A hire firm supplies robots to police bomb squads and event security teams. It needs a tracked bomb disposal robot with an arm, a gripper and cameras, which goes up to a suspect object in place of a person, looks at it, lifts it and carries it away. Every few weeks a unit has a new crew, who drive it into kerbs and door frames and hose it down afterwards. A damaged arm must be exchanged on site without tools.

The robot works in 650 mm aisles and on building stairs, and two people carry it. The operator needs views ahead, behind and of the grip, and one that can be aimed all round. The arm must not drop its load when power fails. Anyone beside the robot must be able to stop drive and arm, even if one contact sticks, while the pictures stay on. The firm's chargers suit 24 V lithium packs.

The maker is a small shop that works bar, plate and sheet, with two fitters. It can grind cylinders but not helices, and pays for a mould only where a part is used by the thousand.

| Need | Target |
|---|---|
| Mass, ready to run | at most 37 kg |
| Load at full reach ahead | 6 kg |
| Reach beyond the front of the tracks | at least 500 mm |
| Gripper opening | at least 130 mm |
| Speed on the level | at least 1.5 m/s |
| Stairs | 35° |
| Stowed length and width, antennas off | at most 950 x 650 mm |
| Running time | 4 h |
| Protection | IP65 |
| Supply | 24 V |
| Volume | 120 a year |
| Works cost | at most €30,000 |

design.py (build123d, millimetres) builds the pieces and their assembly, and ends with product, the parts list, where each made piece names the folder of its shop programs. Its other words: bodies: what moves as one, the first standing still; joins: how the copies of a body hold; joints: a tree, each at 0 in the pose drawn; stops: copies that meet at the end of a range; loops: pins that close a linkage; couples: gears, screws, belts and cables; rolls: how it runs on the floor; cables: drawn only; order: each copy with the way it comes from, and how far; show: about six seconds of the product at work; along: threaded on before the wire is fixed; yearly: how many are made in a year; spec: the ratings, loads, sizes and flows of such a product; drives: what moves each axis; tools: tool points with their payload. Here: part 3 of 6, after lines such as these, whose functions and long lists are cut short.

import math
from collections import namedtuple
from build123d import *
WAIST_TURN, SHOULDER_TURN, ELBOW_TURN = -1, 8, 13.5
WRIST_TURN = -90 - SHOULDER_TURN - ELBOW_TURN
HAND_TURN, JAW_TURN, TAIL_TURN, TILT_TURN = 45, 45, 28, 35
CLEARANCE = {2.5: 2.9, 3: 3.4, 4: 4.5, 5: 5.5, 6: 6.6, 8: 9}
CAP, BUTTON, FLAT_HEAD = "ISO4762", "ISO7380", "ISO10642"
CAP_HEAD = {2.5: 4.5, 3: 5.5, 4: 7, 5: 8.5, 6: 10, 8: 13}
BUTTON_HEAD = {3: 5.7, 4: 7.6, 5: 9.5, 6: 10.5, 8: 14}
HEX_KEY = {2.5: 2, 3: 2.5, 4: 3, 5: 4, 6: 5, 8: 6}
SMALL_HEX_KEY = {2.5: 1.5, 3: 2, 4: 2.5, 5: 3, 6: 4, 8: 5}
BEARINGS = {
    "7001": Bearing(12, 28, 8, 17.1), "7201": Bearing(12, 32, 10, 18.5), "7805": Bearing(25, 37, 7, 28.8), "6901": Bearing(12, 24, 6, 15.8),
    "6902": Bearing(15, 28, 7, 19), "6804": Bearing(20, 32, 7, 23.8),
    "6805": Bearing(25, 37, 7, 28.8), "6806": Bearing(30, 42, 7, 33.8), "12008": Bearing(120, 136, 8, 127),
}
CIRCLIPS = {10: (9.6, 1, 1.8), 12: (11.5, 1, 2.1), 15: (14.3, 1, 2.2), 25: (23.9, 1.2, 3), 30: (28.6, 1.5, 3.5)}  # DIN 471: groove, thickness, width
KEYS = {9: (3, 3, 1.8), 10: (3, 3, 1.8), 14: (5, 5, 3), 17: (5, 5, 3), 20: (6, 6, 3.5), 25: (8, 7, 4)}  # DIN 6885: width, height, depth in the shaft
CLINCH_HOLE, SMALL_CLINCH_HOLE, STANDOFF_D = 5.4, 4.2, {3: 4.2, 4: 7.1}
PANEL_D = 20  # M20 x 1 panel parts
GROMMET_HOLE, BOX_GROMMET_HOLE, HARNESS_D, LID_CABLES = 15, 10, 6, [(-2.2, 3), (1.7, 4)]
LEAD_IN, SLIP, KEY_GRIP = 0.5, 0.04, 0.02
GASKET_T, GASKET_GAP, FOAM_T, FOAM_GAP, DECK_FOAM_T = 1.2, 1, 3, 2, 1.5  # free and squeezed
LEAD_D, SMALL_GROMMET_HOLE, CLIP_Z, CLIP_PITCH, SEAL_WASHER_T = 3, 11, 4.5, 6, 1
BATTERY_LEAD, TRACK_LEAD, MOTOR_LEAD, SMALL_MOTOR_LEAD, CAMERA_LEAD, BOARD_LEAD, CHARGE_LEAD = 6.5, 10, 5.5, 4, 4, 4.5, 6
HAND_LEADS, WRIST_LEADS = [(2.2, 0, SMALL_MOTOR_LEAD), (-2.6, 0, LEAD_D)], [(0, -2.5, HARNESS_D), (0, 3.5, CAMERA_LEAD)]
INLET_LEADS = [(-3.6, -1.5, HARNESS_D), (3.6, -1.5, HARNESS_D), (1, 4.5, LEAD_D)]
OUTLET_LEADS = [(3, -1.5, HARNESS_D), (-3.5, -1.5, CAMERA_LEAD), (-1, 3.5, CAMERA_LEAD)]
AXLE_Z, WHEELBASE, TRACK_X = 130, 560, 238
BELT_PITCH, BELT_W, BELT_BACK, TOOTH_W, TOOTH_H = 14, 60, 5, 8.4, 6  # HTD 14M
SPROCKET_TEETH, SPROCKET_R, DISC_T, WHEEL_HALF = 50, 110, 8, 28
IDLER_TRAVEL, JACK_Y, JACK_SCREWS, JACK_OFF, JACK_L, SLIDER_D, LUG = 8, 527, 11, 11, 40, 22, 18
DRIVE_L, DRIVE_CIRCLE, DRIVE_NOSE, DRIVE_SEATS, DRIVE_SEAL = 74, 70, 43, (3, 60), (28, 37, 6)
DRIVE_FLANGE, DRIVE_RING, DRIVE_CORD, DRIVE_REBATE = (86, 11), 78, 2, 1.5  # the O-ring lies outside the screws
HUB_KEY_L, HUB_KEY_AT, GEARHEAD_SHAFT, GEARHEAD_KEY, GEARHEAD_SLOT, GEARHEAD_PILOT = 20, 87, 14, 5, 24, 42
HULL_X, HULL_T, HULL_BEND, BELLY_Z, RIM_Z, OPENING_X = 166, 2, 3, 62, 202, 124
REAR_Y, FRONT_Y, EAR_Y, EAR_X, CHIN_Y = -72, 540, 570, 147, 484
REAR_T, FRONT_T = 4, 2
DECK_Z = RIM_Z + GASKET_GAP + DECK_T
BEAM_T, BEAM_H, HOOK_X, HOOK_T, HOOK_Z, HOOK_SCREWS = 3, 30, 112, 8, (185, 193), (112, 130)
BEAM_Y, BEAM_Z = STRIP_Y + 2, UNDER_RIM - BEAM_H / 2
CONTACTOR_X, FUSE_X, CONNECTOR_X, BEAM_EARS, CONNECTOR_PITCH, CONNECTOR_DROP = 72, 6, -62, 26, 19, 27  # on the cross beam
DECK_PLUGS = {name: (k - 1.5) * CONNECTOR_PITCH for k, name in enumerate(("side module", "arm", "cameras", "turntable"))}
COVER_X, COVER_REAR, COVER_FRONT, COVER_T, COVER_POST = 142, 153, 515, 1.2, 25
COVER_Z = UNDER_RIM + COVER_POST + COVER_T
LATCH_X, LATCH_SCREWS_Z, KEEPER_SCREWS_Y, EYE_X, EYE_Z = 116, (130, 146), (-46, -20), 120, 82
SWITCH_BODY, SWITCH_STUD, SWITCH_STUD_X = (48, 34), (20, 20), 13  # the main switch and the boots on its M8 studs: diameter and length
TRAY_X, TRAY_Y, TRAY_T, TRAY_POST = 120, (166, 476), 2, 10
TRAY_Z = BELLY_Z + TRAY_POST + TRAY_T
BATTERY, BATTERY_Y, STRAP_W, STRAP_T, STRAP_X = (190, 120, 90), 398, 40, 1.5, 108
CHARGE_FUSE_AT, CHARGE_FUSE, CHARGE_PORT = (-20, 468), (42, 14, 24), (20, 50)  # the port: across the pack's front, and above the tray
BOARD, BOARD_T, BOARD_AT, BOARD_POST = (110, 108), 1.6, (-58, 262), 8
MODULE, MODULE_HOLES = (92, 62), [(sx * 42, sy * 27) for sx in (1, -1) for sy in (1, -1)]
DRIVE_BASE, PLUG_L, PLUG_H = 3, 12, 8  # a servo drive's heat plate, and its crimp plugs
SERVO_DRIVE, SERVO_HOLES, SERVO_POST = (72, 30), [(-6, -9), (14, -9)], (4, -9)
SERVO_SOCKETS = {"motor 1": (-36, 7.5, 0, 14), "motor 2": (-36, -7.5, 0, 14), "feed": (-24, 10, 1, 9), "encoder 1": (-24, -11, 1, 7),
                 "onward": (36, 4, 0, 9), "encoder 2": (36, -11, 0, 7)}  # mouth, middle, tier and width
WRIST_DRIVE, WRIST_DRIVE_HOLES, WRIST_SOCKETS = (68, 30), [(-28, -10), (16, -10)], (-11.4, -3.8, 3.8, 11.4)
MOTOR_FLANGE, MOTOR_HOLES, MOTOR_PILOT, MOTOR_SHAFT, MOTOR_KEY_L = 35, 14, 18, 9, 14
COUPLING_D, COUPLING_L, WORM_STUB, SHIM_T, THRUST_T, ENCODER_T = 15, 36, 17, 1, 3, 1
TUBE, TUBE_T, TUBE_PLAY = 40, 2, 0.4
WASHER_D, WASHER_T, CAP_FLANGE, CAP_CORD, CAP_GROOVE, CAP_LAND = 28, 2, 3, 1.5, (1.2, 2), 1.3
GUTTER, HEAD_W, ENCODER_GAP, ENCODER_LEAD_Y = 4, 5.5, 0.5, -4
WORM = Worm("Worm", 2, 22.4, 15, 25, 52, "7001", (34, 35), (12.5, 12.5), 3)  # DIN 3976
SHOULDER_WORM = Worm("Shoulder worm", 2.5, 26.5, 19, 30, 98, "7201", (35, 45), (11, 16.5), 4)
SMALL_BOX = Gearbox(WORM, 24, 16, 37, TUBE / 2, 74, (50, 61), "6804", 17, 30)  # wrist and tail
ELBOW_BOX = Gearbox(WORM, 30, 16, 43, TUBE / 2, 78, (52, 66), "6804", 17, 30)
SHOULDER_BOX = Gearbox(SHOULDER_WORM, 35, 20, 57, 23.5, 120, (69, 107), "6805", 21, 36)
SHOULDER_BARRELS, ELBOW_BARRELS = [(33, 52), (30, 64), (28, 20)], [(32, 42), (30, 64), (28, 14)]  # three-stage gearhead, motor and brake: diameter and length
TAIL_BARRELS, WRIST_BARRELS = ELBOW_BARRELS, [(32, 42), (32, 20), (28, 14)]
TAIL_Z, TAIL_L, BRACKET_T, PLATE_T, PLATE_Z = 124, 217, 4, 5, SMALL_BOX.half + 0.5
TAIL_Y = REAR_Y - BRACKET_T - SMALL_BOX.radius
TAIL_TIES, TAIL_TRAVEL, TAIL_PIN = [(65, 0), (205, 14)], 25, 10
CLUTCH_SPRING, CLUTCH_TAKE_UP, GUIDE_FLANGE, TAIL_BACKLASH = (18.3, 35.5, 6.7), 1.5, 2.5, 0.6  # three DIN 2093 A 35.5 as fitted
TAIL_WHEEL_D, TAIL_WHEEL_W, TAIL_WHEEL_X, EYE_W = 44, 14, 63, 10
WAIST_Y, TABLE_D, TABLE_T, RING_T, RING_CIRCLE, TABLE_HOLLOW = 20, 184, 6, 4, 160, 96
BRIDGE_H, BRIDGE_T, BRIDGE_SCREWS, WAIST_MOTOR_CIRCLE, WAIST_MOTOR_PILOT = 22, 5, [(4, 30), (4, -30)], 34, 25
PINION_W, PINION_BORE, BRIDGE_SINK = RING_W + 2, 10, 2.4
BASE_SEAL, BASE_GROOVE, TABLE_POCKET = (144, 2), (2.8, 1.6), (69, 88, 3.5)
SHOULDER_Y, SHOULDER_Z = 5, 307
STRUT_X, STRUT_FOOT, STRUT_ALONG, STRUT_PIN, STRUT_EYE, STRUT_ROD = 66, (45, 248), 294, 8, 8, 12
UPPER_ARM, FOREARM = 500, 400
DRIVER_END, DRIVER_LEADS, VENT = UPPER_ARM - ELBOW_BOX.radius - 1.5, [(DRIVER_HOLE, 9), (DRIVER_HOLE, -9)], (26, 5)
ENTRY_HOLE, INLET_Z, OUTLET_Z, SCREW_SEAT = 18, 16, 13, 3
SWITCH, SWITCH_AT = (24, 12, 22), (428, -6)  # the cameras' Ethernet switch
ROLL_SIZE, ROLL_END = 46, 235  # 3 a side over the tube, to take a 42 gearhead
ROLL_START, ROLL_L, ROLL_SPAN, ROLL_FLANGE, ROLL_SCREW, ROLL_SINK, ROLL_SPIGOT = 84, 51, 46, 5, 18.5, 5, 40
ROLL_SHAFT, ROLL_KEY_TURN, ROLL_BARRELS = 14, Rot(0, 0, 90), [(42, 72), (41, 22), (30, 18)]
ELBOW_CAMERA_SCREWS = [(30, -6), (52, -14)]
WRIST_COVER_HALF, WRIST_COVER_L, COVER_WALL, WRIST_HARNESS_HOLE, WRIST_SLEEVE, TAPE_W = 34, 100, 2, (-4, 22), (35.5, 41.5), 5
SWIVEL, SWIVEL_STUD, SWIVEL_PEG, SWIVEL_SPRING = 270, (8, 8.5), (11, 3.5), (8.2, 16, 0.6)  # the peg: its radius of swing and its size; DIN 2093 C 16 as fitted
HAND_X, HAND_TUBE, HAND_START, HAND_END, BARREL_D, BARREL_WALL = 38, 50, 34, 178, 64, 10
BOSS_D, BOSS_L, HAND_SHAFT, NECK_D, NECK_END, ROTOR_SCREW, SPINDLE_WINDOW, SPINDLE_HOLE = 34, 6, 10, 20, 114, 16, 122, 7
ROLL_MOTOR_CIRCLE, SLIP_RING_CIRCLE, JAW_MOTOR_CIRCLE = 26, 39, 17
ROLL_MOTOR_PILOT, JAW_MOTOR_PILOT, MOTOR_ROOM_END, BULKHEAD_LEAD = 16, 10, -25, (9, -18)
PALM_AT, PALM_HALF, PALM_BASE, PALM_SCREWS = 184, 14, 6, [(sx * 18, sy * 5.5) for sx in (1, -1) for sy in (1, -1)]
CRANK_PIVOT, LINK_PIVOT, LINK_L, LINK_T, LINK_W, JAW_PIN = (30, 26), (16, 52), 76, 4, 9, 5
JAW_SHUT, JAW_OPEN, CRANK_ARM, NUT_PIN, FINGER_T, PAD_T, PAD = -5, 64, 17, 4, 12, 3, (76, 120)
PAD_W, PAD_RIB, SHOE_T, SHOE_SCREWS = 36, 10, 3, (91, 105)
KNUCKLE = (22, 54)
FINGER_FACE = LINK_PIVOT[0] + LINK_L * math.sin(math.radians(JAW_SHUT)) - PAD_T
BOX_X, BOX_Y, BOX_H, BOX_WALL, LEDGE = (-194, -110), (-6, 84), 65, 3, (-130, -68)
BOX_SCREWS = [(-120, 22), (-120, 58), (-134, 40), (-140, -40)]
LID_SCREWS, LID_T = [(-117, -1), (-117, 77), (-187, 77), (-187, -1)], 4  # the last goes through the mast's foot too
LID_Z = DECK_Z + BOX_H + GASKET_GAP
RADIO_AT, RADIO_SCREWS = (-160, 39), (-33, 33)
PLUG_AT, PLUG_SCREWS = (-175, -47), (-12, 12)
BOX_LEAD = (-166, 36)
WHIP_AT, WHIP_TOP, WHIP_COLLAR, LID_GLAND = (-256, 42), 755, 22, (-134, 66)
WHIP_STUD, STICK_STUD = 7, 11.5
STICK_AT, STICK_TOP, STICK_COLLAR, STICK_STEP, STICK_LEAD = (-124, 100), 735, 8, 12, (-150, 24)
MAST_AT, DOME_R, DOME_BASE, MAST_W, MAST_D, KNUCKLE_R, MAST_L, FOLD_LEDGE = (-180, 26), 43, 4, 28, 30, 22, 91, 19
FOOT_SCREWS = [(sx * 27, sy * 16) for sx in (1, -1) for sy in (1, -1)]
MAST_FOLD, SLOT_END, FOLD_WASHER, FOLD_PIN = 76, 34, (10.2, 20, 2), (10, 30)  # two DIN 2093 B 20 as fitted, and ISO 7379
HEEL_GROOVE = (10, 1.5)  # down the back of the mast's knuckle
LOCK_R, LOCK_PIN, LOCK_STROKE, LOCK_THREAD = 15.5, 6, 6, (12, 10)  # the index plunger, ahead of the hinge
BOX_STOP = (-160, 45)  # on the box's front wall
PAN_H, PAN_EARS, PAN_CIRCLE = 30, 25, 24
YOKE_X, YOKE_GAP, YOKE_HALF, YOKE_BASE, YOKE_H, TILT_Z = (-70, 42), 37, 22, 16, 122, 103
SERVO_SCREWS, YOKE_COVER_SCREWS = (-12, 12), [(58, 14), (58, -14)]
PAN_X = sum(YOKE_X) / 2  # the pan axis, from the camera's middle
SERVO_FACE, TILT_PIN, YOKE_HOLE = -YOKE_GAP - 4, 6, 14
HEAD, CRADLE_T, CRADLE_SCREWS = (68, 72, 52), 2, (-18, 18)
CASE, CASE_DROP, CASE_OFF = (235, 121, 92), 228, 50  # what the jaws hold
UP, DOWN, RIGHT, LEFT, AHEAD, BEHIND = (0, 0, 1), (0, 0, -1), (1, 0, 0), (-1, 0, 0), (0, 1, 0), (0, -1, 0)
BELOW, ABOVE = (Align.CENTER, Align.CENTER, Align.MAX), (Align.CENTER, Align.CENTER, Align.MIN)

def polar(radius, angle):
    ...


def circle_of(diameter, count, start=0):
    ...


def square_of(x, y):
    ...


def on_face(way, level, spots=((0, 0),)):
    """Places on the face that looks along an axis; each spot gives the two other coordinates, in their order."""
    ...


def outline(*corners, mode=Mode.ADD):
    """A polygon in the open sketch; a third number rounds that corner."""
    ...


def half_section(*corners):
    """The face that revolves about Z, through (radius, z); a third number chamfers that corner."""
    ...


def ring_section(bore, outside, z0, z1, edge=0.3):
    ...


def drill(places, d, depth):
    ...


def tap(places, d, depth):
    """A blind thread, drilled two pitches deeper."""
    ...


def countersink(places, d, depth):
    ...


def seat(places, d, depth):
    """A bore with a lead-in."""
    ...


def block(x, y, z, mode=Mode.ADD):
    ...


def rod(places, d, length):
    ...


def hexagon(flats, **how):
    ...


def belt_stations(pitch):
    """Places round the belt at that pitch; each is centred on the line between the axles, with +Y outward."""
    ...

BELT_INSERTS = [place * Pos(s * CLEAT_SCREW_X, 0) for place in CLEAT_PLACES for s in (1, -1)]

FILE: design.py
def make_finger():
    pin = (CRANK_PIVOT[0] - LINK_PIVOT[0], CRANK_PIVOT[1] - LINK_PIVOT[1])
    with BuildPart() as finger:
        with BuildSketch(Plane.XY.offset(-FINGER_T / 2)):
            outline((pin[0] - 3, pin[1] - 9, 6), (pin[0] + 9, pin[1] - 3, 6), (KNUCKLE[0] + 4, KNUCKLE[1], 20), (2, PAD[1], 2), (SHOE_T - FINGER_FACE, PAD[1]),
                    (SHOE_T - FINGER_FACE, PAD[0] + 2), (KNUCKLE[0] - 8, KNUCKLE[1] - 2, 12), (8, 16, 12), (-FINGER_FACE, 6, 6), (-FINGER_FACE, -3, 6))
        extrude(amount=FINGER_T)
        drill(on_face(UP, FINGER_T / 2, [(0, 0), pin]), JAW_PIN + 0.03, FINGER_T)
        tap(on_face(LEFT, SHOE_T - FINGER_FACE, [(y, 0) for y in SHOE_SCREWS]), 3, 6)
    return finger.part


def make_finger_shoe():
    """Carries a pad at each end; a pipe beds between the two as in a vee."""
    with BuildPart() as shoe:
        with BuildSketch():
            with Locations((0, sum(PAD) / 2)):
                RectangleRounded(PAD_W, PAD[1] - PAD[0], 1.5)
        extrude(amount=SHOE_T)
        countersink(on_face(UP, SHOE_T, [(0, y) for y in SHOE_SCREWS]), 3, SHOE_T)
    return shoe.part


def make_finger_pad():
    with BuildPart() as pad:
        with BuildSketch():
            RectangleRounded(PAD_W, PAD_RIB, 1.5)
        extrude(amount=PAD_T)
    return pad.part


def make_jaw_nut():
    x = CRANK_PIVOT[0] - CRANK_ARM
    with BuildPart() as nut:
        with BuildSketch(Plane.XZ):
            RectangleRounded(2 * x + 9, 10, 3)
        extrude(amount=FINGER_T / 2, both=True)
        drill(on_face(UP, 5), 8, 10)
        drill(on_face(AHEAD, FINGER_T / 2, [(x, 0), (-x, 0)]), NUT_PIN - 0.02, FINGER_T)
    return nut.part


# ================================================================ radio and camera module
def box_rim():
    """The radio box's walls and corner posts, seen from above."""
    (x0, x1), (y0, y1), w = BOX_X, BOX_Y, BOX_WALL
    with BuildSketch() as room:
        outline((x0 + w, y0 + w), (x1 - w, y0 + w), (x1 - w, y1 - w), (x0 + w, y1 - w))
        with Locations(*LID_SCREWS):
            Rectangle(9, 9, mode=Mode.SUBTRACT)
        offset(amount=-6.5)
        offset(amount=6.5)
    with BuildSketch() as rim:
        outline((x0, y0, 6), (x1, y0, 6), (x1, y1, 6), (x0, y1, 6))
        add(room.sketch, mode=Mode.SUBTRACT)
    return rim.sketch


def make_radio_box():
    """With a ledge for the plug and a step for the thick antenna; z = 0 is the deck's top."""
    (x0, x1), (y0, y1), w = BOX_X, BOX_Y, BOX_WALL
    side, nose = 2 * STICK_AT[0] - x1, STICK_AT[1] + x1 - STICK_AT[0]
    step, rim = [(x1, nose, 8), (side, nose, 8), (side, y1, 10)], box_rim()
    with BuildPart() as box:
        with BuildSketch():
            outline((x0, LEDGE[1], 4), (LEDGE[0], LEDGE[1], 10), (LEDGE[0], y0, 8), (x1, y0, 6), *step, (x0, y1, 6))
        extrude(amount=w)
        with BuildSketch():
            outline((side - 12, y1 - 1), (x1 - 8, y1 - 1), (x1 - 1, y1 - 8), (x1, y1 - 8), *step, (side - 12, y1))
        extrude(amount=STICK_STEP)
        extrude(rim, amount=BOX_H)
        drill(on_face(UP, STICK_STEP, [STICK_AT]), 12, STICK_STEP)
        drill(on_face(AHEAD, y1, [STICK_LEAD]), CLEARANCE[5], w)
        tap(on_face(UP, BOX_H, LID_SCREWS), 4, 9)
        drill(on_face(UP, w, BOX_SCREWS), CLEARANCE[4], w)
        drill(on_face(UP, w, BOX_SCREWS), 9, SEAL_WASHER_T)  # seats of the sealing washers
        drill([Pos(*RADIO_AT) * p for p in on_face(UP, w, [(0, y) for y in RADIO_SCREWS])], 3, w)
        drill([Pos(*PLUG_AT) * p for p in on_face(UP, w, [(0, y) for y in PLUG_SCREWS])], CLEARANCE[3], w)
        drill(on_face(BEHIND, y0, [BOX_LEAD]), BOX_GROMMET_HOLE, w)
        drill(on_face(AHEAD, y1, [BOX_STOP]), PANEL_D + 0.5, w)
    return box.part


def make_lid_gasket():
    rim = box_rim()
    with BuildPart() as gasket:
        extrude(rim, amount=GASKET_T)
        drill(on_face(UP, GASKET_T, LID_SCREWS), CLEARANCE[4], GASKET_T)
    return gasket.part


def make_antenna_plate():
    """The radio box's lid, which overhangs the left track."""
    with BuildPart() as plate:
        with BuildSketch():
            outline((BOX_X[1] + 4, BOX_Y[0] - 2, 8), (BOX_X[1] + 4, BOX_Y[1] + 2, 8), (-236, BOX_Y[1] + 2, 10), (-248, 64, 10), (-274, 58, 12), (-274, 25, 12),
                    (-234, 20, 8), (-206, -21, 24), (-156, -21, 24), (-142, BOX_Y[0] - 2, 10))
        extrude(amount=LID_T)
        drill(on_face(UP, LID_T, LID_SCREWS) + [Pos(*MAST_AT) * p for p in on_face(UP, LID_T, FOOT_SCREWS)], CLEARANCE[4], LID_T)
        drill(on_face(UP, LID_T, [WHIP_AT, LID_GLAND]), 12, LID_T)
    return plate.part

def make_mast_foot():
    """A slotted dome; the slot's floor stops the mast upright, and its lug when folded."""
    slot = (-MAST_W / 2 - 0.2, MAST_W / 2)
    with BuildPart() as foot:
        with BuildSketch(Plane.XZ):
            with Locations((0, DOME_BASE)):
                Circle(DOME_R)
            outline((0, 0), (DOME_R, 0), (DOME_R, DOME_BASE), (0, DOME_BASE))
            outline((0, 0), (DOME_R, 0), (DOME_R, DOME_R + 2), (0, DOME_R + 2), mode=Mode.INTERSECT)
        revolve()
        with BuildSketch(Plane.XY.offset(DOME_BASE)):
            outline((slot[0], -DOME_R), (slot[1], -DOME_R), (slot[1], DOME_R), (slot[0], DOME_R))
            outline((-3.4, SLOT_END, 1), (3.4, SLOT_END, 1), (3.4, DOME_R), (-3.4, DOME_R), mode=Mode.SUBTRACT)  # the lug
        extrude(amount=DOME_R, mode=Mode.SUBTRACT)
        block(slot, (0, DOME_R), (FOLD_LEDGE, 2 * DOME_R), Mode.SUBTRACT)
        hinge = on_face(LEFT, -DOME_R, [(0, DOME_BASE + KNUCKLE_R)])
        drill(hinge, FOLD_WASHER[1] + 1, DOME_R)
        drill([Pos(*LID_SCREWS[-1]) * Pos(*MAST_AT).inverse() * p for p in on_face(UP, DOME_BASE)], CLEARANCE[4], DOME_BASE)
        lock = on_face(RIGHT, DOME_R, [(LOCK_R, DOME_BASE + KNUCKLE_R)])
        drill(lock, 20, DOME_R - MAST_W / 2 - LOCK_THREAD[1])
        drill(lock, LOCK_THREAD[0], DOME_R - MAST_W / 2)
        tap(on_face(LEFT, MAST_W / 2, [(0, DOME_BASE + KNUCKLE_R)]), 8, 16)
        tap(on_face(DOWN, 0, FOOT_SCREWS), 4, 9)
    return foot.part


def make_mast():
    """About its hinge; X is forward, and the square heel is its stop."""
    r, d, ear = KNUCKLE_R, MAST_D / 2, PAN_EARS + 6
    with BuildPart() as mast:
        with BuildSketch():
            outline((-r, -r, 1), (r - 0.2, -r, r - 0.3), (r - 0.2, 12, 12), (d, 26, 10), (d, MAST_L - 7, 6), (ear, MAST_L - 7), (ear, MAST_L), (-ear, MAST_L),
                    (-ear, MAST_L - 7), (-d, MAST_L - 7, 6), (-d, 26, 10), (-r, 12, 12))
        extrude(amount=MAST_W / 2, both=True)
        block((-r, HEEL_GROOVE[1] - r), (-r, r), (-HEEL_GROOVE[0] / 2, HEEL_GROOVE[0] / 2), Mode.SUBTRACT)
        drill(on_face(UP, MAST_W / 2), FOLD_PIN[0] + 0.1, MAST_W)
        seat(on_face(UP, MAST_W / 2, [polar(LOCK_R, angle) for angle in (0, MAST_FOLD)]), LOCK_PIN + 0.1, LOCK_STROKE + 1)  # the plunger locks it upright and folded
        drill(on_face(AHEAD, MAST_L, [(PAN_EARS, 0), (-PAN_EARS, 0)]), 4, 7)
        drill(on_face(AHEAD, MAST_L), 22, MAST_L - 30)
        drill(on_face(UP, MAST_W / 2, [(0, 44)]), 12, MAST_W / 2)
    return mast.part


def make_yoke():
    """z = 0 is the pan actuator's flange; the thick arm hides the tilt servo."""
    (x0, x1), gap = YOKE_X, YOKE_GAP
    with BuildPart() as yoke:
        with BuildSketch(Plane.XZ):
            outline((x0, 0), (x1, 0, 6), (x1, TILT_Z + 10), (gap, TILT_Z + 10), (gap, YOKE_BASE, 6), (-gap, YOKE_BASE, 6), (-gap, YOKE_H, 2), (x0, YOKE_H))
        extrude(amount=YOKE_HALF, both=True)
        with BuildSketch(Plane.YZ.offset(x0)):
            with Locations((0, 91.5)):
                RectangleRounded(38, 55, 3.5)
            with Locations((0, 27.5)):
                RectangleRounded(38, 49, 3.5)
            with Locations((0, 58)):
                Rectangle(14, 20)
        extrude(amount=SERVO_FACE - x0, mode=Mode.SUBTRACT)
        drill(on_face(LEFT, x0, [(0, TILT_Z)]), 10, -x0)
        drill(on_face(LEFT, SERVO_FACE, [(y, TILT_Z - 28) for y in SERVO_SCREWS]), 3, -gap - SERVO_FACE)
        tap(on_face(LEFT, x0, [(y, z) for z, y in YOKE_COVER_SCREWS]), 3, 8)
        drill(on_face(RIGHT, x1, [(0, TILT_Z)]), TILT_PIN - 0.02, x1 - gap)
        drill(on_face(LEFT, SERVO_FACE, [(0, YOKE_BASE / 2)]), 7, PAN_X - SERVO_FACE)
        drill(on_face(DOWN, 0, [(PAN_X, 0)]), YOKE_HOLE, YOKE_BASE - COVER_WALL)  # it leaves a roof for the grommet of the camera's lead
        drill(on_face(UP, YOKE_BASE, [(PAN_X, 0)]), CLEARANCE[5], COVER_WALL)
        drill([Pos(PAN_X, 0) * p for p in on_face(UP, YOKE_BASE, circle_of(PAN_CIRCLE, 4, 45))], CLEARANCE[3], YOKE_BASE)
    return yoke.part


def make_yoke_cover():
    with BuildPart() as cover:
        with BuildSketch():
            with Locations((0, YOKE_H / 2)):
                RectangleRounded(2 * YOKE_HALF, YOKE_H, 2)
        extrude(amount=1.5)
        drill(on_face(UP, 1.5, [(y, z) for z, y in YOKE_COVER_SCREWS]), CLEARANCE[3], 1.5)
    return cover.part


def make_camera_cradle():
    """About the tilt axis; the servo's flat drives the left cheek."""
    x, z, t = YOKE_GAP - 0.3, -HEAD[2] / 2, CRADLE_T
    with BuildPart() as cradle:
        with BuildSketch(Plane.XZ):
            outline((-x, 12), (-x, z - t, 2 * t), (x, z - t, 2 * t), (x, 12), (x - t, 12), (x - t, z, t), (t - x, z, t), (t - x, 12))
        extrude(amount=25, both=True)
        with BuildSketch(Plane.YZ):
            outline((-25, z - t), (25, z - t), (25, z + 12), (8, 12, 8), (-8, 12, 8), (-25, z + 12))
        extrude(amount=x, both=True, mode=Mode.INTERSECT)
        with BuildSketch(Plane.YZ.offset(-x)):
            Circle(4.1)
            with Locations((0, 5.1)):
                Rectangle(8, 4, mode=Mode.SUBTRACT)
        extrude(amount=t, mode=Mode.SUBTRACT)
        drill(on_face(RIGHT, x), TILT_PIN + 0.25, t)
        drill(on_face(UP, z, [(v, 0) for v in CRADLE_SCREWS]), CLEARANCE[4], t)
        drill(on_face(UP, z), 10, t)
    return cradle.part


# ================================================================ standard parts
def make_screw(kind, d, length):
    r, tip = d / 2, 0.1 * d
    if kind == CAP:
        head, key = [(r, 0), (CAP_HEAD[d] / 2, 0), (CAP_HEAD[d] / 2, d, tip)], HEX_KEY[d]
    elif kind == BUTTON:
        rim = BUTTON_HEAD[d] / 2
        head, key = [(r, 0), (rim, 0), (rim, 0.1 * d), (0.8 * rim, 0.35 * d), (0.48 * rim, 0.55 * d)], SMALL_HEX_KEY[d]
    else:
        head, key = [(r, -0.62 * d), (1.12 * d, 0)], SMALL_HEX_KEY[d]
    with BuildPart() as screw:
        revolve(half_section((0, -length), (r, -length, tip), *head, (0, head[-1][1])))
        with BuildSketch(Plane.XY.offset(head[-1][1])):
            hexagon(key)
        extrude(amount=-0.4 * d, mode=Mode.SUBTRACT)
    return screw.part


def nut(d, flats, height, *crown):
    with BuildPart() as part:
        with BuildSketch():
            hexagon(flats)
            Circle(d / 2, mode=Mode.SUBTRACT)
        extrude(amount=height)
        if crown:
            revolve(half_section(*crown))
    return part.part


def make_jack_screw():
    with BuildPart() as screw:
        with BuildSketch():
            hexagon(10)
        extrude(amount=4)
        revolve(half_section((0, 0), (3, 0), (3, -JACK_L, 0.6), (0, -JACK_L)))
    return screw.part


def make_hinge_screw():
    d, length = FOLD_PIN
    with BuildPart() as screw:
        revolve(half_section((0, -length - 13), (4, -length - 13, 0.8), (4, -length), (d / 2, -length), (d / 2, 0), (8, 0), (8, 7, 0.8), (0, 7)))
        with BuildSketch(Plane.XY.offset(7)):
            hexagon(5)
        extrude(amount=-4, mode=Mode.SUBTRACT)
    return screw.part


def make_set_screw():
    with BuildPart() as screw:
        revolve(half_section((0, -4), (1.5, -4, 0.5), (1.5, 0), (0, 0)))
        with BuildSketch():
            hexagon(1.5)
        extrude(amount=-2, mode=Mode.SUBTRACT)
    return screw.part


def make_lock_nut_m5():
    return nut(5, 8, 4.7, (2.5, 4.7), (3.8, 4.7), (3.8, 6, 0.5), (2.5, 6))


def make_lock_nut_m6():
    return nut(6, 10, 5.2, (3, 5.2), (4.7, 5.2), (4.7, 7, 0.7), (3, 7))


def make_thin_nut():
    return nut(6, 10, 3)


def make_dome_nut():
    return nut(6, 10, 4.8, (3, 4.8), (4.75, 4.8), (4.75, 8), (3.6, 10.6), (1.6, 12), (0, 12), (0, 7.2), (3, 7.2))


def make_socket_nut():
    return nut(12, 15, 3)


def make_panel_nut():
    return nut(PANEL_D, 24, 4)


def plain_ring(bore, outside, length, z=0):
    with BuildPart() as ring:
        with BuildSketch(Plane.XY.offset(z)):
            Circle(outside / 2)
            Circle(bore / 2, mode=Mode.SUBTRACT)
        extrude(amount=length)
    return ring.part


def make_washer():
    return plain_ring(6.4, 12, 1.6)


def make_large_washer():
    return plain_ring(8.4, 16, 1.6)


def make_sealing_washer_m3():
    return plain_ring(3, 7, SEAL_WASHER_T)


def make_sealing_washer_m4():
    return plain_ring(4, 8, SEAL_WASHER_T)


def make_sealing_washer_m5():
    return plain_ring(5, 10, SEAL_WASHER_T)


def make_sealing_washer_m6():
    return plain_ring(6, 11, SEAL_WASHER_T)


def make_spring_washer():
    return plain_ring(*FOLD_WASHER)


def make_swivel_spring():
    return plain_ring(*SWIVEL_SPRING)  # pressed nearly flat


def make_friction_washer():
    return plain_ring(SWIVEL_STUD[0], 17, GASKET_T, (GASKET_GAP - GASKET_T) / 2)


def make_swivel_nut():
    return nut(SWIVEL_STUD[0], 13, 4)


def make_panel_seal():
    return plain_ring(PANEL_D, 26, GASKET_T, (GASKET_GAP - GASKET_T) / 2)


def make_clutch_spring():
    return plain_ring(*CLUTCH_SPRING)


def make_worm_shim():
    return plain_ring(20, WORM.race.outside, SHIM_T)


def make_shoulder_worm_shim():
    return plain_ring(22, SHOULDER_WORM.race.outside, SHIM_T)


def clinch_nut(d, hole, body, height):
    with BuildPart() as clinch:
        revolve(half_section((d / 2, -0.9), (hole / 2, -0.9), (hole / 2, 0), (body / 2, 0), (body / 2, height), (d / 2, height)))
    return clinch.part


def make_clinch_nut():
    return clinch_nut(4, CLINCH_HOLE, 7.9, 2)


def make_small_clinch_nut():
    return clinch_nut(3, SMALL_CLINCH_HOLE, 6.3, 1.5)


def make_cover_post():
    return plain_ring(4, STANDOFF_D[4], COVER_POST)


def make_tray_post():
    return plain_ring(4, STANDOFF_D[4], TRAY_POST)


def make_board_post():
    return plain_ring(3, STANDOFF_D[3], BOARD_POST)


def make_dowel(d, length):
    with BuildPart() as pin:
        revolve(half_section((0, 0), (d / 2, 0, d / 10), (d / 2, length, d / 10), (0, length)))
    return pin.part


def make_circlip(d):
    groove, thickness, width = CIRCLIPS[d]
    with BuildPart() as clip:
        with BuildSketch():  # widest opposite the gap
            with Locations((width / 4, 0)):
                Circle(groove / 2 + 0.75 * width)
            Circle(groove / 2, mode=Mode.SUBTRACT)
        extrude(amount=thickness)
        block((-d, 0), (-d / 12, d / 12), (0, thickness), Mode.SUBTRACT)
    return clip.part


def make_key(d, length):
    """In place on a shaft about Z."""
    width, height, depth = KEYS[d]
    with BuildPart() as key:
        with BuildSketch(Plane.YZ.offset(d / 2 - depth)):
            SlotOverall(length, width, rotation=90)
        extrude(amount=height)
    return key.part


def bearing_ring(size, fit, gap):
    race, slope = BEARINGS[size], size.startswith("7")
    with BuildPart() as ring:
        revolve(half_section((fit / 2, 0), (race.ring / 2 + gap + slope, 0), (race.ring / 2 + gap, race.width), (fit / 2, race.width)))
    return ring.part


def make_inner_ring(size):
    return bearing_ring(size, BEARINGS[size].bore, 0)


def make_outer_ring(size):
    return bearing_ring(size, BEARINGS[size].outside, 0.05)


def make_shaft_seal():
    lip, rim, width = DRIVE_SEAL[0] / 2, DRIVE_SEAL[1] / 2, DRIVE_SEAL[2]
    with BuildPart() as seal:
        revolve(half_section((rim, 0), (rim, width), (lip, width), (lip, 2), (lip + 1.2, 2), (lip + 1.5, width - 1.5), (rim - 1.5, width - 1.5), (rim - 1.5, 0)))
    return seal.part


def o_ring(bore, cord):
    with BuildPart() as seal:
        Torus((bore + cord) / 2, cord / 2)
    return seal.part


def make_turntable_seal():
    return o_ring(125, 3)


def make_base_seal():
    return o_ring(*BASE_SEAL)


def make_flange_seal():
    return o_ring(DRIVE_RING, DRIVE_CORD)


def cap_seal(g):
    return o_ring(2 * (g.cavity - CAP_CORD), CAP_CORD)


def make_small_cap_seal():
    return cap_seal(SMALL_BOX)


def make_elbow_cap_seal():
    return cap_seal(ELBOW_BOX)


def make_shoulder_cap_seal():
    return cap_seal(SHOULDER_BOX)


def make_collar_seal(g):
    return o_ring(g.mouth - 2 * CAP_CORD, CAP_CORD)


def make_vent_membrane():
    with BuildPart() as patch:
        with BuildSketch():
            SlotOverall(VENT[0] + 4, VENT[1] + 4, rotation=90)
        extrude(amount=-0.3)
    return patch.part


def make_forearm_tape():
    with BuildPart() as tape:
        with BuildSketch():
            RectangleRounded(TUBE + 2 * DECK_FOAM_T, TUBE + 2 * DECK_FOAM_T, DECK_FOAM_T)
            RectangleRounded(TUBE, TUBE, TUBE_T, mode=Mode.SUBTRACT)
        extrude(amount=TAPE_W)
    return tape.part


def make_corner_sealant():
    """Shuts a corner's slits from inside the cover; it hangs from the cover's top."""
    with BuildPart() as bead:
        with BuildSketch():
            outline((0, 0), (-7, 0), (0, -7))
        extrude(amount=RIM_Z + FOAM_T - COVER_Z + COVER_T)
    return bead.part


def clip_for(*cables):
    """The cables run along X, side by side."""
    last = CLIP_PITCH * (len(cables) - 1)
    with BuildPart() as clip:
        with BuildSketch(Plane.YZ):
            outline((-6 - last, 0), (6, 0), (6, 1), (4.2, 1), (4.2, 2 * CLIP_Z, 4), (-4.2 - last, 2 * CLIP_Z, 4), (-4.2 - last, 1), (-6 - last, 1))
            for k, d in enumerate(cables):
                with Locations((-k * CLIP_PITCH, CLIP_Z)):
                    Circle(d / 2, mode=Mode.SUBTRACT)
        extrude(amount=5, both=True)
    return clip.part


def make_cable_clip():
    return clip_for(HARNESS_D)


def make_twin_clip():
    return clip_for(HARNESS_D, CAMERA_LEAD)


def gland_for(*cables):
    """Its seal closes on each cable, given as (place across, diameter)."""
    with BuildPart() as gland:
        add(nut(8, 15, 3.5))
        revolve(half_section((4, -8), (6, -8), (6, 5.5), (8.3, 5.5), (8.3, 17), (6, 22), (4, 22), (4, 20), (0, 20), (0, 12), (4, 12)))
        for x, d in cables:
            drill(on_face(UP, 20, [(x, 0)]), d, 8)
    return gland.part


def make_gland():
    return gland_for((0, HARNESS_D))


def make_twin_gland():
    return gland_for(*LID_CABLES)


def grommet(leads, hole, wall, lip):
    """One without a lip is a bush, which is squeezed in its hole."""
    with BuildPart() as ring:
        r = hole / 2 + (0 if lip else 0.2)
        revolve(half_section((0, 1.2), (r + 1, 1.2), (r + 1, 0), (r, 0), (r, -wall), *[(r + lip, -wall), (r, -wall - 1)] * (lip > 0), (0, -wall - (lip > 0))))
        for x, y, d in leads:
            drill(on_face(UP, 1.2, [(x, y)]), d, wall + 3)
    return ring.part


def make_lead_bush():
    return grommet([(0, 0, LEAD_D)], CLEARANCE[5], BRACKET_T + REAR_T + 0.5, 0)


def make_tube_grommet():
    return grommet(HAND_LEADS, GROMMET_HOLE, TUBE_T, 0.6)


def make_spindle_bush():
    return grommet([(0, 0, LEAD_D)], SPINDLE_HOLE, 2, 0)


def make_wrist_grommet():
    return grommet(WRIST_LEADS, GROMMET_HOLE, COVER_WALL, 0.6)


def make_inlet_grommet():
    return grommet(INLET_LEADS, ENTRY_HOLE, COVER_WALL, 0.6)


def make_outlet_grommet():
    return grommet(OUTLET_LEADS, ENTRY_HOLE, COVER_WALL, 0.6)


def make_lead_grommet():
    return grommet([(0, 0, LEAD_D)], CLEARANCE[5], COVER_WALL, 0.6)


def make_small_grommet():
    return grommet([(0, 0, 7)], SMALL_GROMMET_HOLE, TUBE_T, 0.6)


def make_box_grommet():
    return grommet([(0, 0, HARNESS_D)], BOX_GROMMET_HOLE, BOX_WALL, 0.6)


def make_eye_bolt():
    with BuildPart() as eye:  # DIN 580 M6
        revolve(half_section((0, -13), (3, -13, 0.6), (3, 0), (8.5, 0), (8.5, 3), (4, 7), (0, 7)))
        with Locations((0, 0, 16)):
            Torus(10.5, 3, rotation=(90, 0, 0))
    return eye.part


# ================================================================ bought units; z = 0 is the face that they are screwed on
def make_track_belt():
    with BuildPart() as belt:
        with BuildSketch():
            with Locations((WHEELBASE / 2, 0)):
                SlotCenterToCenter(WHEELBASE, 2 * (SPROCKET_R + BELT_BACK))
                SlotCenterToCenter(WHEELBASE, 2 * SPROCKET_R, mode=Mode.SUBTRACT)
            with Locations(*(place * Pos(0, SPROCKET_R - TOOTH_H + TOOTH_W / 2) for place in belt_stations(BELT_PITCH))):
                Circle(TOOTH_W / 2)
        extrude(amount=BELT_W / 2, both=True)
        drill(BELT_INSERTS, 5, 8)
    return belt.part


def motor_body(*steps):
    """Barrels (diameter, length) one behind the other, from the mounting face back."""
    z, corners = 0, []
    for d, length in steps:
        corners += [(d / 2, z), (d / 2, z - length)]
        z -= length
    revolve(half_section((0, 0), *corners, (0, z)))


def output_bore(d, mouth):
    """Room for a gearhead's output shaft and the collar that keeps it in."""
    drill(on_face(UP, mouth), d + 0.1, mouth + 5)
    drill(on_face(UP, -5), d + 3.1, 2.6)


def flanged_gearmotor(flange, holes, screw, pilot, shaft, *steps):
    """flange and pilot: (size, thickness)."""
    with BuildPart() as motor:
        motor_body(*steps)
        with BuildSketch():
            RectangleRounded(flange[0], flange[0], 3)
            with Locations(*holes):
                Circle(CLEARANCE[screw] / 2, mode=Mode.SUBTRACT)
        extrude(amount=-flange[1])
        rod(on_face(UP, 0), *pilot)
        drill(on_face(UP, pilot[1]), pilot[0] - 5, pilot[1] - 1)
        output_bore(shaft, 1)
    return motor.part


def keyed_output(d, key, start, end):
    with BuildPart() as shaft:
        revolve(half_section((0, -7.5), (d / 2 + 1.5, -7.5), (d / 2 + 1.5, -5.1), (d / 2, -5.1), (d / 2, end, LEAD_IN), (0, end)))
        with BuildSketch(Plane.YZ):
            with Locations((0, (start + end - 1) / 2)):
                SlotOverall(end - 1 - start, key, rotation=90)
        extrude(amount=d / 2 + 0.4 * key)
    return shaft.part


MOTOR_SPOTS = square_of(MOTOR_HOLES, MOTOR_HOLES)
ROTOR_THREAD = on_face(LEFT, -NECK_D / 2 - 4, [(0, ROTOR_SCREW)])


def make_track_gearmotor():
    return flanged_gearmotor((62, 6), circle_of(DRIVE_CIRCLE, 4, 45), 5, (GEARHEAD_PILOT - 0.1, 2.5 + HULL_T), GEARHEAD_SHAFT, (58, 56), (57, 66), (52, 22))


def make_track_gearmotor_shaft():
    return keyed_output(GEARHEAD_SHAFT, GEARHEAD_KEY, 4, 26.5)


def worm_gearmotor(g, *steps):
    """Its pilot reaches to the coupling."""
    nose = g.face - (g.worm.end - WORM_STUB + COUPLING_L) - 0.5
    return flanged_gearmotor((MOTOR_FLANGE, 4), MOTOR_SPOTS, 3, (MOTOR_PILOT - 0.05, nose), MOTOR_SHAFT, *steps)


def make_shoulder_gearmotor():
    return worm_gearmotor(SHOULDER_BOX, *SHOULDER_BARRELS)


def make_elbow_gearmotor():
    return worm_gearmotor(ELBOW_BOX, *ELBOW_BARRELS)


def make_tail_gearmotor():
    return worm_gearmotor(SMALL_BOX, *TAIL_BARRELS)


def make_wrist_gearmotor():
    return worm_gearmotor(SMALL_BOX, *WRIST_BARRELS)


def make_worm_gearmotor_shaft(g):
    end = g.face - g.worm.end - 1
    return keyed_output(MOTOR_SHAFT, KEYS[MOTOR_SHAFT][0], end - 1 - MOTOR_KEY_L, end)


def make_roll_gearmotor():
    return flanged_gearmotor((ROLL_SIZE, ROLL_FLANGE), square_of(ROLL_SCREW, ROLL_SCREW), 5, (BEARINGS["7805"].outside - 0.1, 3), ROLL_SHAFT, *ROLL_BARRELS)


def make_roll_gearmotor_shaft():
    return keyed_output(ROLL_SHAFT, KEYS[ROLL_SHAFT][0], 4, 30)


def face_gearmotor(circle, screw, pilot, shaft, *steps):
    with BuildPart() as motor:
        motor_body(*steps)
        rod(on_face(UP, 0), pilot, 2)
        output_bore(shaft, 2)
        drill(on_face(UP, 0, circle), screw, 7)
    return motor.part


def make_turntable_gearmotor():
    return face_gearmotor(circle_of(WAIST_MOTOR_CIRCLE, 4, 45), 4, WAIST_MOTOR_PILOT, PINION_BORE, (42, 52), (43, 28), (36, 18))


def make_turntable_gearmotor_shaft():
    r, groove = PINION_BORE / 2 - SLIP / 4, CIRCLIPS[PINION_BORE][0] / 2
    with BuildPart() as shaft:
        add(keyed_output(PINION_BORE - SLIP / 2, KEYS[PINION_BORE][0], 9.5, 19))
        revolve(half_section((0, 3), (7, 3), (7, 9), (0, 9)))
        revolve(half_section((0, 18), (r, 18), (r, 19), (groove, 19), (groove, 20.1), (r, 20.1), (r, 21.6, 0.3), (0, 21.6)))
    return shaft.part


def make_hand_gearmotor():
    return face_gearmotor(circle_of(ROLL_MOTOR_CIRCLE, 4, 45), 3, ROLL_MOTOR_PILOT, HAND_SHAFT, (32, 56), (28, 30), (27, 24))


def make_hand_gearmotor_shaft():
    return keyed_output(HAND_SHAFT, KEYS[HAND_SHAFT][0], 9, 28)


def make_jaw_gearmotor():
    return face_gearmotor(circle_of(JAW_MOTOR_CIRCLE, 2), 2.5, JAW_MOTOR_PILOT, 8, (22, 28), (21, 30))


def make_jaw_screw():
    with BuildPart() as screw:
        revolve(half_section((0, -7.5), (4, -7.5), (4, 45, 0.8), (0, 45)))
    return screw.part


def make_slip_ring():
    with BuildPart() as ring:
        revolve(half_section((14.1, 0), (22.3, 0), (22.3, 3), (16.5, 3), (16.5, 13), (14.1, 13)))
        drill(on_face(DOWN, 0, circle_of(SLIP_RING_CIRCLE, 2)), CLEARANCE[3], 3)
    return ring.part


def make_slip_ring_rotor():
    with BuildPart() as rotor:
        revolve(ring_section(NECK_D + 0.06, 28, 2, ROTOR_SCREW + 3, LEAD_IN))
        drill(ROTOR_THREAD, 3, 5)
    return rotor.part


def read_head(g):
    """Stands in the case's gutter, square under the ring's track."""
    height = g.inner + GUTTER - g.width / 2 - ENCODER_T - ENCODER_GAP
    with BuildPart() as head:
        add(plain_ring(2 * g.track - HEAD_W, 2 * g.track + HEAD_W, height))
        with BuildSketch():
            outline((0, 0), polar(40, -28), polar(40, 28))
        extrude(amount=height, mode=Mode.INTERSECT)
    return head.part


def encoder_ring(g):
    """A steel disc on the hub, with the magnetic track at its rim."""
    return plain_ring(g.hub + 0.1, 2 * g.track + HEAD_W, ENCODER_T)


def make_encoder_head():
    return read_head(ELBOW_BOX)


def make_encoder_ring():
    return encoder_ring(ELBOW_BOX)


def make_shoulder_encoder_head():
    return read_head(SHOULDER_BOX)


def make_shoulder_encoder_ring():
    return encoder_ring(SHOULDER_BOX)


def strut_eye(z, bore, width):
    with BuildSketch(Plane.YZ) as eye:
        with Locations((0, z)):
            Circle(8)
            Circle(bore / 2 + 0.05, mode=Mode.SUBTRACT)
    extrude(eye.sketch, amount=width / 2, both=True)


def make_gas_spring_rod():
    """The rod with its guard sleeve."""
    with BuildPart() as strut:
        revolve(half_section((0, 6), (3.5, 6), (3.5, 12), (10.5, 12, 2), (10.5, 108, 1), (8, 108), (8, 16), (4, 16), (4, 205), (0, 205)))
        strut_eye(0, STRUT_PIN, STRUT_EYE)
    return strut.part


def make_gas_spring():
    with BuildPart() as strut:
        revolve(half_section((4.05, -222), (7.5, -222), (7.5, -30, 1.5), (3.5, -30), (3.5, -6), (0, -6), (0, -34), (4.05, -34)))
        strut_eye(0, STRUT_PIN, STRUT_EYE)
    return strut.part


def make_tail_strut_rod():
    with BuildPart() as strut:
        revolve(half_section((0, 6.5), (4, 6.5), (4, 92), (0, 92)))
        strut_eye(0, TAIL_PIN, EYE_W)
    return strut.part


def make_tail_strut():
    with BuildPart() as strut:
        revolve(half_section((4.05, -112), (11, -112, 1.5), (11, -21, 3), (4, -21), (4, -6.5), (0, -6.5), (0, -26), (4.05, -26)))
        strut_eye(0, TAIL_PIN, EYE_W)
    return strut.part


def make_draw_latch():
    """On the rear wall; Y is up."""
    bar = RIM_Z - 3
    with BuildPart() as latch:
        block((-11, 11), (122, 178), (0, 2))
        with BuildSketch(Plane.YZ):
            outline((152, 2), (178, 2), (178, 12, 3), (152, 10))
        extrude(amount=11, both=True)
        for s in (1, -1):
            block((s * 8, s * 11), (122, 152), (2, 9))
            block((s * 11, s * 15), (160, 166), (5, 9))
            rod(on_face(AHEAD, 160, [(s * 15, 7)]), 3.5, bar - 160)
        rod(on_face(RIGHT, -18, [(bar, 7)]), 5, 36)
        drill(on_face(UP, 2, [(0, z) for z in LATCH_SCREWS_Z]), CLEARANCE[4], 2)
    return latch.part


def make_latch_keeper():
    hook = RIM_Z - 5.5 - DECK_Z
    with BuildPart() as keeper:
        with BuildSketch(Plane.YZ):
            outline((-10, 0), (-10, 3), (REAR_Y - 3.3, 3, 3), (REAR_Y - 3.3, hook), (REAR_Y - 10, hook), (REAR_Y - 10, hook + 2.5), (REAR_Y - 12, hook + 2.5),
                    (REAR_Y - 12, hook - 3, 2), (REAR_Y - 0.3, hook - 3, 2), (REAR_Y - 0.3, 0))
        extrude(amount=12, both=True)
        countersink(on_face(UP, 3, [(0, y) for y in KEEPER_SCREWS_Y]), 4, 3)
    return keeper.part


def panel_part(back, *front):
    """A threaded barrel that goes through the wall, and what stands outside it on its seal."""
    with BuildPart() as part:
        revolve(half_section((0, -back), (8, -back), (8, -12), (PANEL_D / 2, -12), *((r, z + GASKET_GAP, *c) for r, z, *c in ((PANEL_D / 2, 0), *front))))
    return part.part


def make_hull_camera():
    return panel_part(36, (13, 0), (13, 6, 1), (8, 6), (7, 4), (0, 5))


def make_stop_button():
    return panel_part(40, (14, 0), (14, 8, 1), (7, 8), (7, 12), (16, 12), (16, 17), (11, 21), (0, 22))


def make_main_switch():
    """Goes in from behind the wall; z = 0 is its body's shoulder."""
    (d, length), r = SWITCH_BODY, PANEL_D / 2
    with BuildPart() as switch:
        revolve(half_section((0, -length), (d / 2, -length, 1), (d / 2, 0, 2), (r, 0), (r, 12, 1), (0, 12)))
        block((-3, 3), (-8, 8), (12, 26))
        rod(on_face(DOWN, -length, [(SWITCH_STUD_X, 0), (-SWITCH_STUD_X, 0)]), *SWITCH_STUD)
    return switch.part


def make_panel_socket():
    return panel_part(22, (13, 0), (13, 3), (10, 3), (10, 14, 1), (0, 14))


def make_tether_socket():
    return panel_part(22, (13, 0), (13, 4, 1), (0, 4))


def beam_unit(width, height, depth):
    """A case with two ears, for the cross beam; Y is up."""
    with BuildSketch() as ears:
        SlotOverall(2 * BEAM_EARS + 10, 10)
    extrude(ears.sketch, amount=3)
    with BuildSketch() as case:
        RectangleRounded(width, height, 3)
    extrude(case.sketch, amount=depth)
    drill(on_face(UP, 3, [(BEAM_EARS, 0), (-BEAM_EARS, 0)]), CLEARANCE[4], 3)


def make_contactor():
    with BuildPart() as relay:
        beam_unit(42, 28, 44)
        rod(on_face(UP, 44, [(12, 0), (-12, 0)]), 10, 8)  # the studs under their boots
    return relay.part


def make_track_fuse():
    with BuildPart() as holder:
        beam_unit(42, 20, 30)
        rod(on_face(UP, 30, [(14, 0), (-14, 0)]), 10, 8)
    return holder.part


def make_charge_fuse():
    with BuildPart() as holder:
        beam_unit(*CHARGE_FUSE)
    return holder.part


def make_deck_connector():
    """Four sockets hang under the beam, each with its plug."""
    half = max(DECK_PLUGS.values()) + 10
    with BuildPart() as bank:
        beam_unit(42, 20, 3)
        block((-half, half), (-CONNECTOR_DROP - 10, -8), (0, 3))
        rod(on_face(UP, -14, [(x, -CONNECTOR_DROP) for x in DECK_PLUGS.values()]), 15, 40)
    return bank.part


def make_battery():
    length, width, height = BATTERY
    with BuildPart() as pack:
        with BuildSketch():
            RectangleRounded(length, width, 6)
        extrude(amount=height)
        with BuildSketch(Plane.XZ):
            outline((-length, 0), (-length / 2, 0), (-length / 2, height - 3, 3), (length / 2, height - 3, 3), (length / 2, 0), (length, 0), (length, height + 1), (-length, height + 1))
        extrude(amount=STRAP_W / 2 + 0.3, both=True, mode=Mode.SUBTRACT)
        block((-72, -48), (-width / 2 - 8, -width / 2), (60, 72))  # XT90 socket
        x, z = CHARGE_PORT
        block((x - 8, x + 8), (width / 2, width / 2 + 12), (z - 4, z + 4))  # XT30 charge socket
    return pack.part


def tray_module(height, fins):
    with BuildPart() as module:
        with BuildSketch():
            RectangleRounded(*MODULE, 3)
        extrude(amount=3)
        block((-37, 37), (-29, 29), (3, height))
        for y in range(-24, 25, 8) if fins else ():
            block((-37, 37), (y - 1, y + 1), (height, height + fins))
        for s in (1, -1):  # keyed sockets
            block((s * 37, s * 45), (-18, 18), (3, 15))
        drill(on_face(UP, 3, MODULE_HOLES), CLEARANCE[3], 3)
    return module.part


def make_track_driver():
    return tray_module(20, 8)


def make_computer():
    return tray_module(30, 0)


def drive_plug(x, y, tier, width):
    """A keyed socket with its latched plug; x is its mouth."""
    low = DRIVE_BASE + tier * PLUG_H
    block((x, x - math.copysign(PLUG_L, x)), (y - width / 2, y + width / 2), (low, low + PLUG_H))


def make_servo_drive():
    (length, width), top = SERVO_DRIVE, DRIVE_BASE + PLUG_H
    end = length / 2 - PLUG_L
    with BuildPart() as drive:
        Box(length, width, DRIVE_BASE, align=ABOVE)
        block((-end, end), (-2, width / 2), (DRIVE_BASE, top))
        block((-end, PLUG_L + 2 - end), (-width / 2, width / 2), (DRIVE_BASE, top))
        for socket in SERVO_SOCKETS.values():
            drive_plug(*socket)
        drill(on_face(UP, DRIVE_BASE, [*SERVO_HOLES, SERVO_POST]), CLEARANCE[3], DRIVE_BASE)
    return drive.part

def make_wrist_drive():
    length, width = WRIST_DRIVE
    holes = on_face(UP, DRIVE_BASE + PLUG_H, [(x, s * y) for x, y in WRIST_DRIVE_HOLES for s in (1, -1)])
    with BuildPart() as drive:
        Box(length, width, DRIVE_BASE, align=ABOVE)
        block((10 - length / 2, length / 2 - PLUG_L - 10), (-width / 2, width / 2), (DRIVE_BASE, DRIVE_BASE + PLUG_H - 1))
        for y in WRIST_SOCKETS:
            drive_plug(length / 2, y, 0, 7)
        drill(holes, CLEARANCE[3], DRIVE_BASE + PLUG_H)
    return drive.part


def make_camera_switch():
    with BuildPart() as switch:
        Box(*SWITCH, align=ABOVE)
        fillet(switch.edges().filter_by(Axis.Z), 1.5)
    return switch.part


def make_radio():
    with BuildPart() as radio:
        Box(40, 74, 3, align=ABOVE)
        Box(40, 56, 24, align=ABOVE)
        drill(on_face(UP, 3, [(0, y) for y in RADIO_SCREWS]), CLEARANCE[3], 3)
    return radio.part


def make_module_plug():
    with BuildPart() as plug:
        Box(36, 40, 40, align=ABOVE)
        chamfer(plug.edges(), 1.5)
        drill(on_face(DOWN, 0, [(0, y) for y in PLUG_SCREWS]), 3, 8)
    return plug.part


def antenna_socket(collar, height, stud):
    with BuildPart() as socket:  # type N, 5/8-24
        revolve(half_section((0, -stud), (6, -stud), (6, 0), (collar / 2, 0), (collar / 2, height, 1.5), (8, height), (8, height + 10), (0, height + 10)))
    return socket.part


def make_whip_socket():
    return antenna_socket(30, WHIP_COLLAR, WHIP_STUD)


def make_stick_socket():
    return antenna_socket(23, STICK_COLLAR, STICK_STUD)


def antenna(top, *profile):
    with BuildPart() as part:
        revolve(half_section((0, 10), (8, 10), (8, 0), *profile, (profile[-1][0], top - 14), (profile[-1][0] + 1.2, top - 13), (profile[-1][0] + 1.2, top, 1.5), (0, top)))
    return part.part


def make_whip_antenna():
    return antenna(WHIP_TOP - LID_Z - LID_T - WHIP_COLLAR, (10, 0), (10, 26), (7.5, 30), (7.5, 80), (2.2, 110))


def make_stick_antenna():
    return antenna(STICK_TOP - DECK_Z - STICK_STEP - STICK_COLLAR, (10, 0), (10, 24), (8, 28), (8, 360), (3, 470))


def make_index_plunger():
    """z = 0 is the end of its thread, flush with the slot's side."""
    d, length = LOCK_THREAD
    with BuildPart() as body:
        rod(on_face(UP, 0), d, length)
        with BuildSketch(Plane.XY.offset(length)):
            hexagon(14)
        extrude(amount=11)
        drill(on_face(DOWN, 0), LOCK_PIN + 0.05, length + 11)
    return body.part


def make_plunger_pin():
    r, knob = LOCK_PIN / 2, LOCK_THREAD[1] + 11
    with BuildPart() as pin:
        revolve(half_section((0, -LOCK_STROKE + 0.4), (r, -LOCK_STROKE + 0.4, LEAD_IN), (r, knob), (6, knob), (6, knob + 6), (9, knob + 8), (9, knob + 13, 1.5), (0, knob + 13)))
    return pin.part


def make_pan_actuator():
    with BuildPart() as case:
        with BuildSketch():
            SlotOverall(2 * PAN_EARS + 12, 22)
        extrude(amount=4)
        rod(on_face(UP, 0), 41, PAN_H - 3)
        drill(on_face(UP, PAN_H), 32.2, 9)
        drill(on_face(UP, 4, [(PAN_EARS, 0), (-PAN_EARS, 0)]), CLEARANCE[4], 4)
    return case.part


def make_pan_flange():
    with BuildPart() as flange:
        rod(on_face(UP, PAN_H - 8.9), 32, 8.9)
        drill(on_face(UP, PAN_H, circle_of(PAN_CIRCLE, 4, 45)), 3, 7)
    return flange.part


def make_tilt_servo():
    with BuildPart() as servo:
        block((-14, 14), (-22, 12), (-24, 0))
        block((-16, 16), (-33, -22), (-3, 0))
        drill(on_face(UP, 0), 8.1, 6)
        drill(on_face(UP, 0, [(x, -28) for x in SERVO_SCREWS]), CLEARANCE[3], 3)
    return servo.part


def make_tilt_servo_shaft():
    with BuildPart() as shaft:
        rod(on_face(UP, -5.5), 8, 12)
        block((-4, 4), (3, 4), (4.2, 7), Mode.SUBTRACT)
    return shaft.part


def make_zoom_camera():
    """About the tilt axis, looking along +Y."""
    width, length, height = HEAD
    with BuildPart() as camera:
        with BuildSketch(Plane.XY.offset(-height / 2)):
            RectangleRounded(width, length, 7)
        extrude(amount=height)
        fillet(camera.edges().group_by(Axis.Z)[0] + camera.edges().group_by(Axis.Z)[-1], 3)
        rod(on_face(AHEAD, length / 2), 38, 6)
        drill(on_face(AHEAD, length / 2 + 6), 30, 4)
        drill(on_face(UP, height / 2, [(-6, 10)] + [(x - 6, y + 10) for x, y in circle_of(21, 4)]), 4, 1)  # menu keys
        drill(on_face(UP, height / 2, [(21, -14)]), 10, 1)
        block((18, 24), (3, 16), (height / 2 - 3, height / 2), Mode.SUBTRACT)
        for s in (1, -1):
            block((s * 12, s * 29), (-length / 2, 4 - length / 2), (4, 18), Mode.SUBTRACT)
        with BuildSketch(Plane.XZ.offset(length / 2)):  # the flap over its sockets
            outline((-10, 20, 2), (-10, -2, 8), (10, -2, 8), (10, 20, 2))
        extrude(amount=2.5)
        drill(on_face(DOWN, -height / 2, [(x, 0) for x in CRADLE_SCREWS]), 4, 8)
    return camera.part


def make_elbow_camera():
    """On the left fork plate, looking along the forearm."""
    with BuildPart() as camera:
        with BuildSketch():
            outline((22, 6), (22, -14, 3), (57, -23, 3), (57, 6))
        extrude(amount=-3)
        with BuildSketch(Plane.YZ.offset(18)):
            with Locations((13, -12)):
                RectangleRounded(26, 24, 5)
        extrude(amount=46)
        drill(on_face(RIGHT, 64, [(13, -12)]), 16, 3)
        drill(on_face(UP, 0, ELBOW_CAMERA_SCREWS), CLEARANCE[3], 3)
    return camera.part


def make_wrist_camera():
    """Lens and lamp look along +X. It swivels on the hollow stud that its lead leaves by; the groove in its back ends the swing."""
    swing, peg = SWIVEL_PEG
    margin = math.degrees(math.asin(peg / 2 / swing))
    with BuildPart() as camera:
        with BuildSketch(Plane.YZ.offset(-15)):
            outline((-34, 0), (-40, -14, 6), (-40, -41, 9), (24, -41, 9), (24, -16, 8), (14, 0))
        extrude(amount=30)
        drill(on_face(RIGHT, 15, [(4, -26)]), 20, 5)
        drill(on_face(RIGHT, 15, [(-23, -28)]), 12, 5)
        groove = half_section((swing - 2, 0), (swing + 2, 0), (swing + 2, -3), (swing - 2, -3))
        revolve(Rot(0, 0, -SWIVEL - margin) * groove, revolution_arc=SWIVEL + 2 * margin, mode=Mode.SUBTRACT)
        rod(on_face(UP, 0), *SWIVEL_STUD)
    return camera.part


def make_suspect_case():
    with BuildPart() as case:
        Box(*CASE, align=ABOVE)
        fillet(case.edges().filter_by(Axis.Z), 18)
        fillet(case.edges().group_by(Axis.Z)[-1], 8)
        with BuildSketch(Plane.XY.offset(66)):  # the lid's rim
            RectangleRounded(CASE[0] + 6, CASE[1] + 6, 21)
        extrude(amount=7)
        for x in (-82, 82):  # catches
            block((x - 12, x + 12), (-CASE[1] / 2 - 8, 0), (48, 80))
    return case.part


# ================================================================ frames of the links
SIDE_VIEW = Location(Plane.YZ)  # X forward, Y up, Z to the right
ALONG = Rot(0, 90, 0)  # turns a piece's Z along a link's X
DECK = Pos(0, WAIST_Y, DECK_Z)
TURRET = DECK * Rot(0, 0, WAIST_TURN)
CHEEKS = TURRET * Pos(0, SHOULDER_Y - WAIST_Y, SHOULDER_Z - DECK_Z) * SIDE_VIEW
UPPER = CHEEKS * Rot(0, 0, SHOULDER_TURN)
ELBOW = UPPER * Pos(UPPER_ARM, ELBOW_BOX.centres - SHOULDER_BOX.centres)
FORK = ELBOW * Rot(0, 0, ELBOW_TURN)
FORE = FORK * Pos(0, -ELBOW_BOX.centres)
WRIST = FORE * Pos(FOREARM, -SMALL_BOX.centres)
WRIST_BOX = WRIST * Rot(0, 0, 180)
HAND = WRIST * Rot(0, 0, WRIST_TURN) * Pos(0, 0, HAND_X + HAND_TUBE / 2)
SPINDLE = HAND * ALONG * Rot(0, 0, HAND_TURN)
PALM = SPINDLE * Pos(0, 0, PALM_AT)
TAIL_BOX = Pos(0, TAIL_Y, TAIL_Z) * SIDE_VIEW
TAIL = TAIL_BOX * Rot(0, 0, TAIL_TURN) * Rot(0, 180, 0)
REAR_WALL = Pos(0, REAR_Y + REAR_T) * Location(Plane.XZ)
BEAM_REAR = Pos(0, BEAM_Y, BEAM_Z) * Location(Plane.XZ)
BEAM_FRONT = Pos(0, BEAM_Y + BEAM_T, BEAM_Z) * Rot(0, 0, 180) * Location(Plane.XZ)
TRAY = Pos(0, 0, TRAY_Z)
BOARD_PLACE = TRAY * Pos(*BOARD_AT, BOARD_POST - TRAY_T)
LID = Pos(0, 0, LID_Z)
MAST_FOOT = LID * Pos(*MAST_AT, LID_T)
MAST = MAST_FOOT * Pos(0, 0, DOME_BASE + KNUCKLE_R) * SIDE_VIEW
PAN = MAST_FOOT * Pos(0, 0, DOME_BASE + KNUCKLE_R + MAST_L)
PAN_TOP = PAN * Pos(0, 0, PAN_H)
YOKE = PAN_TOP * Pos(-PAN_X, 0)
CAMERA = YOKE * Pos(0, 0, TILT_Z) * Rot(TILT_TURN, 0, 0)
SIDES = {"right": 1, "left": -1}
ARM_UP = {"shoulder": 90 - SHOULDER_TURN}  # the controller raises the arm before it swings past antennas, cover or floor
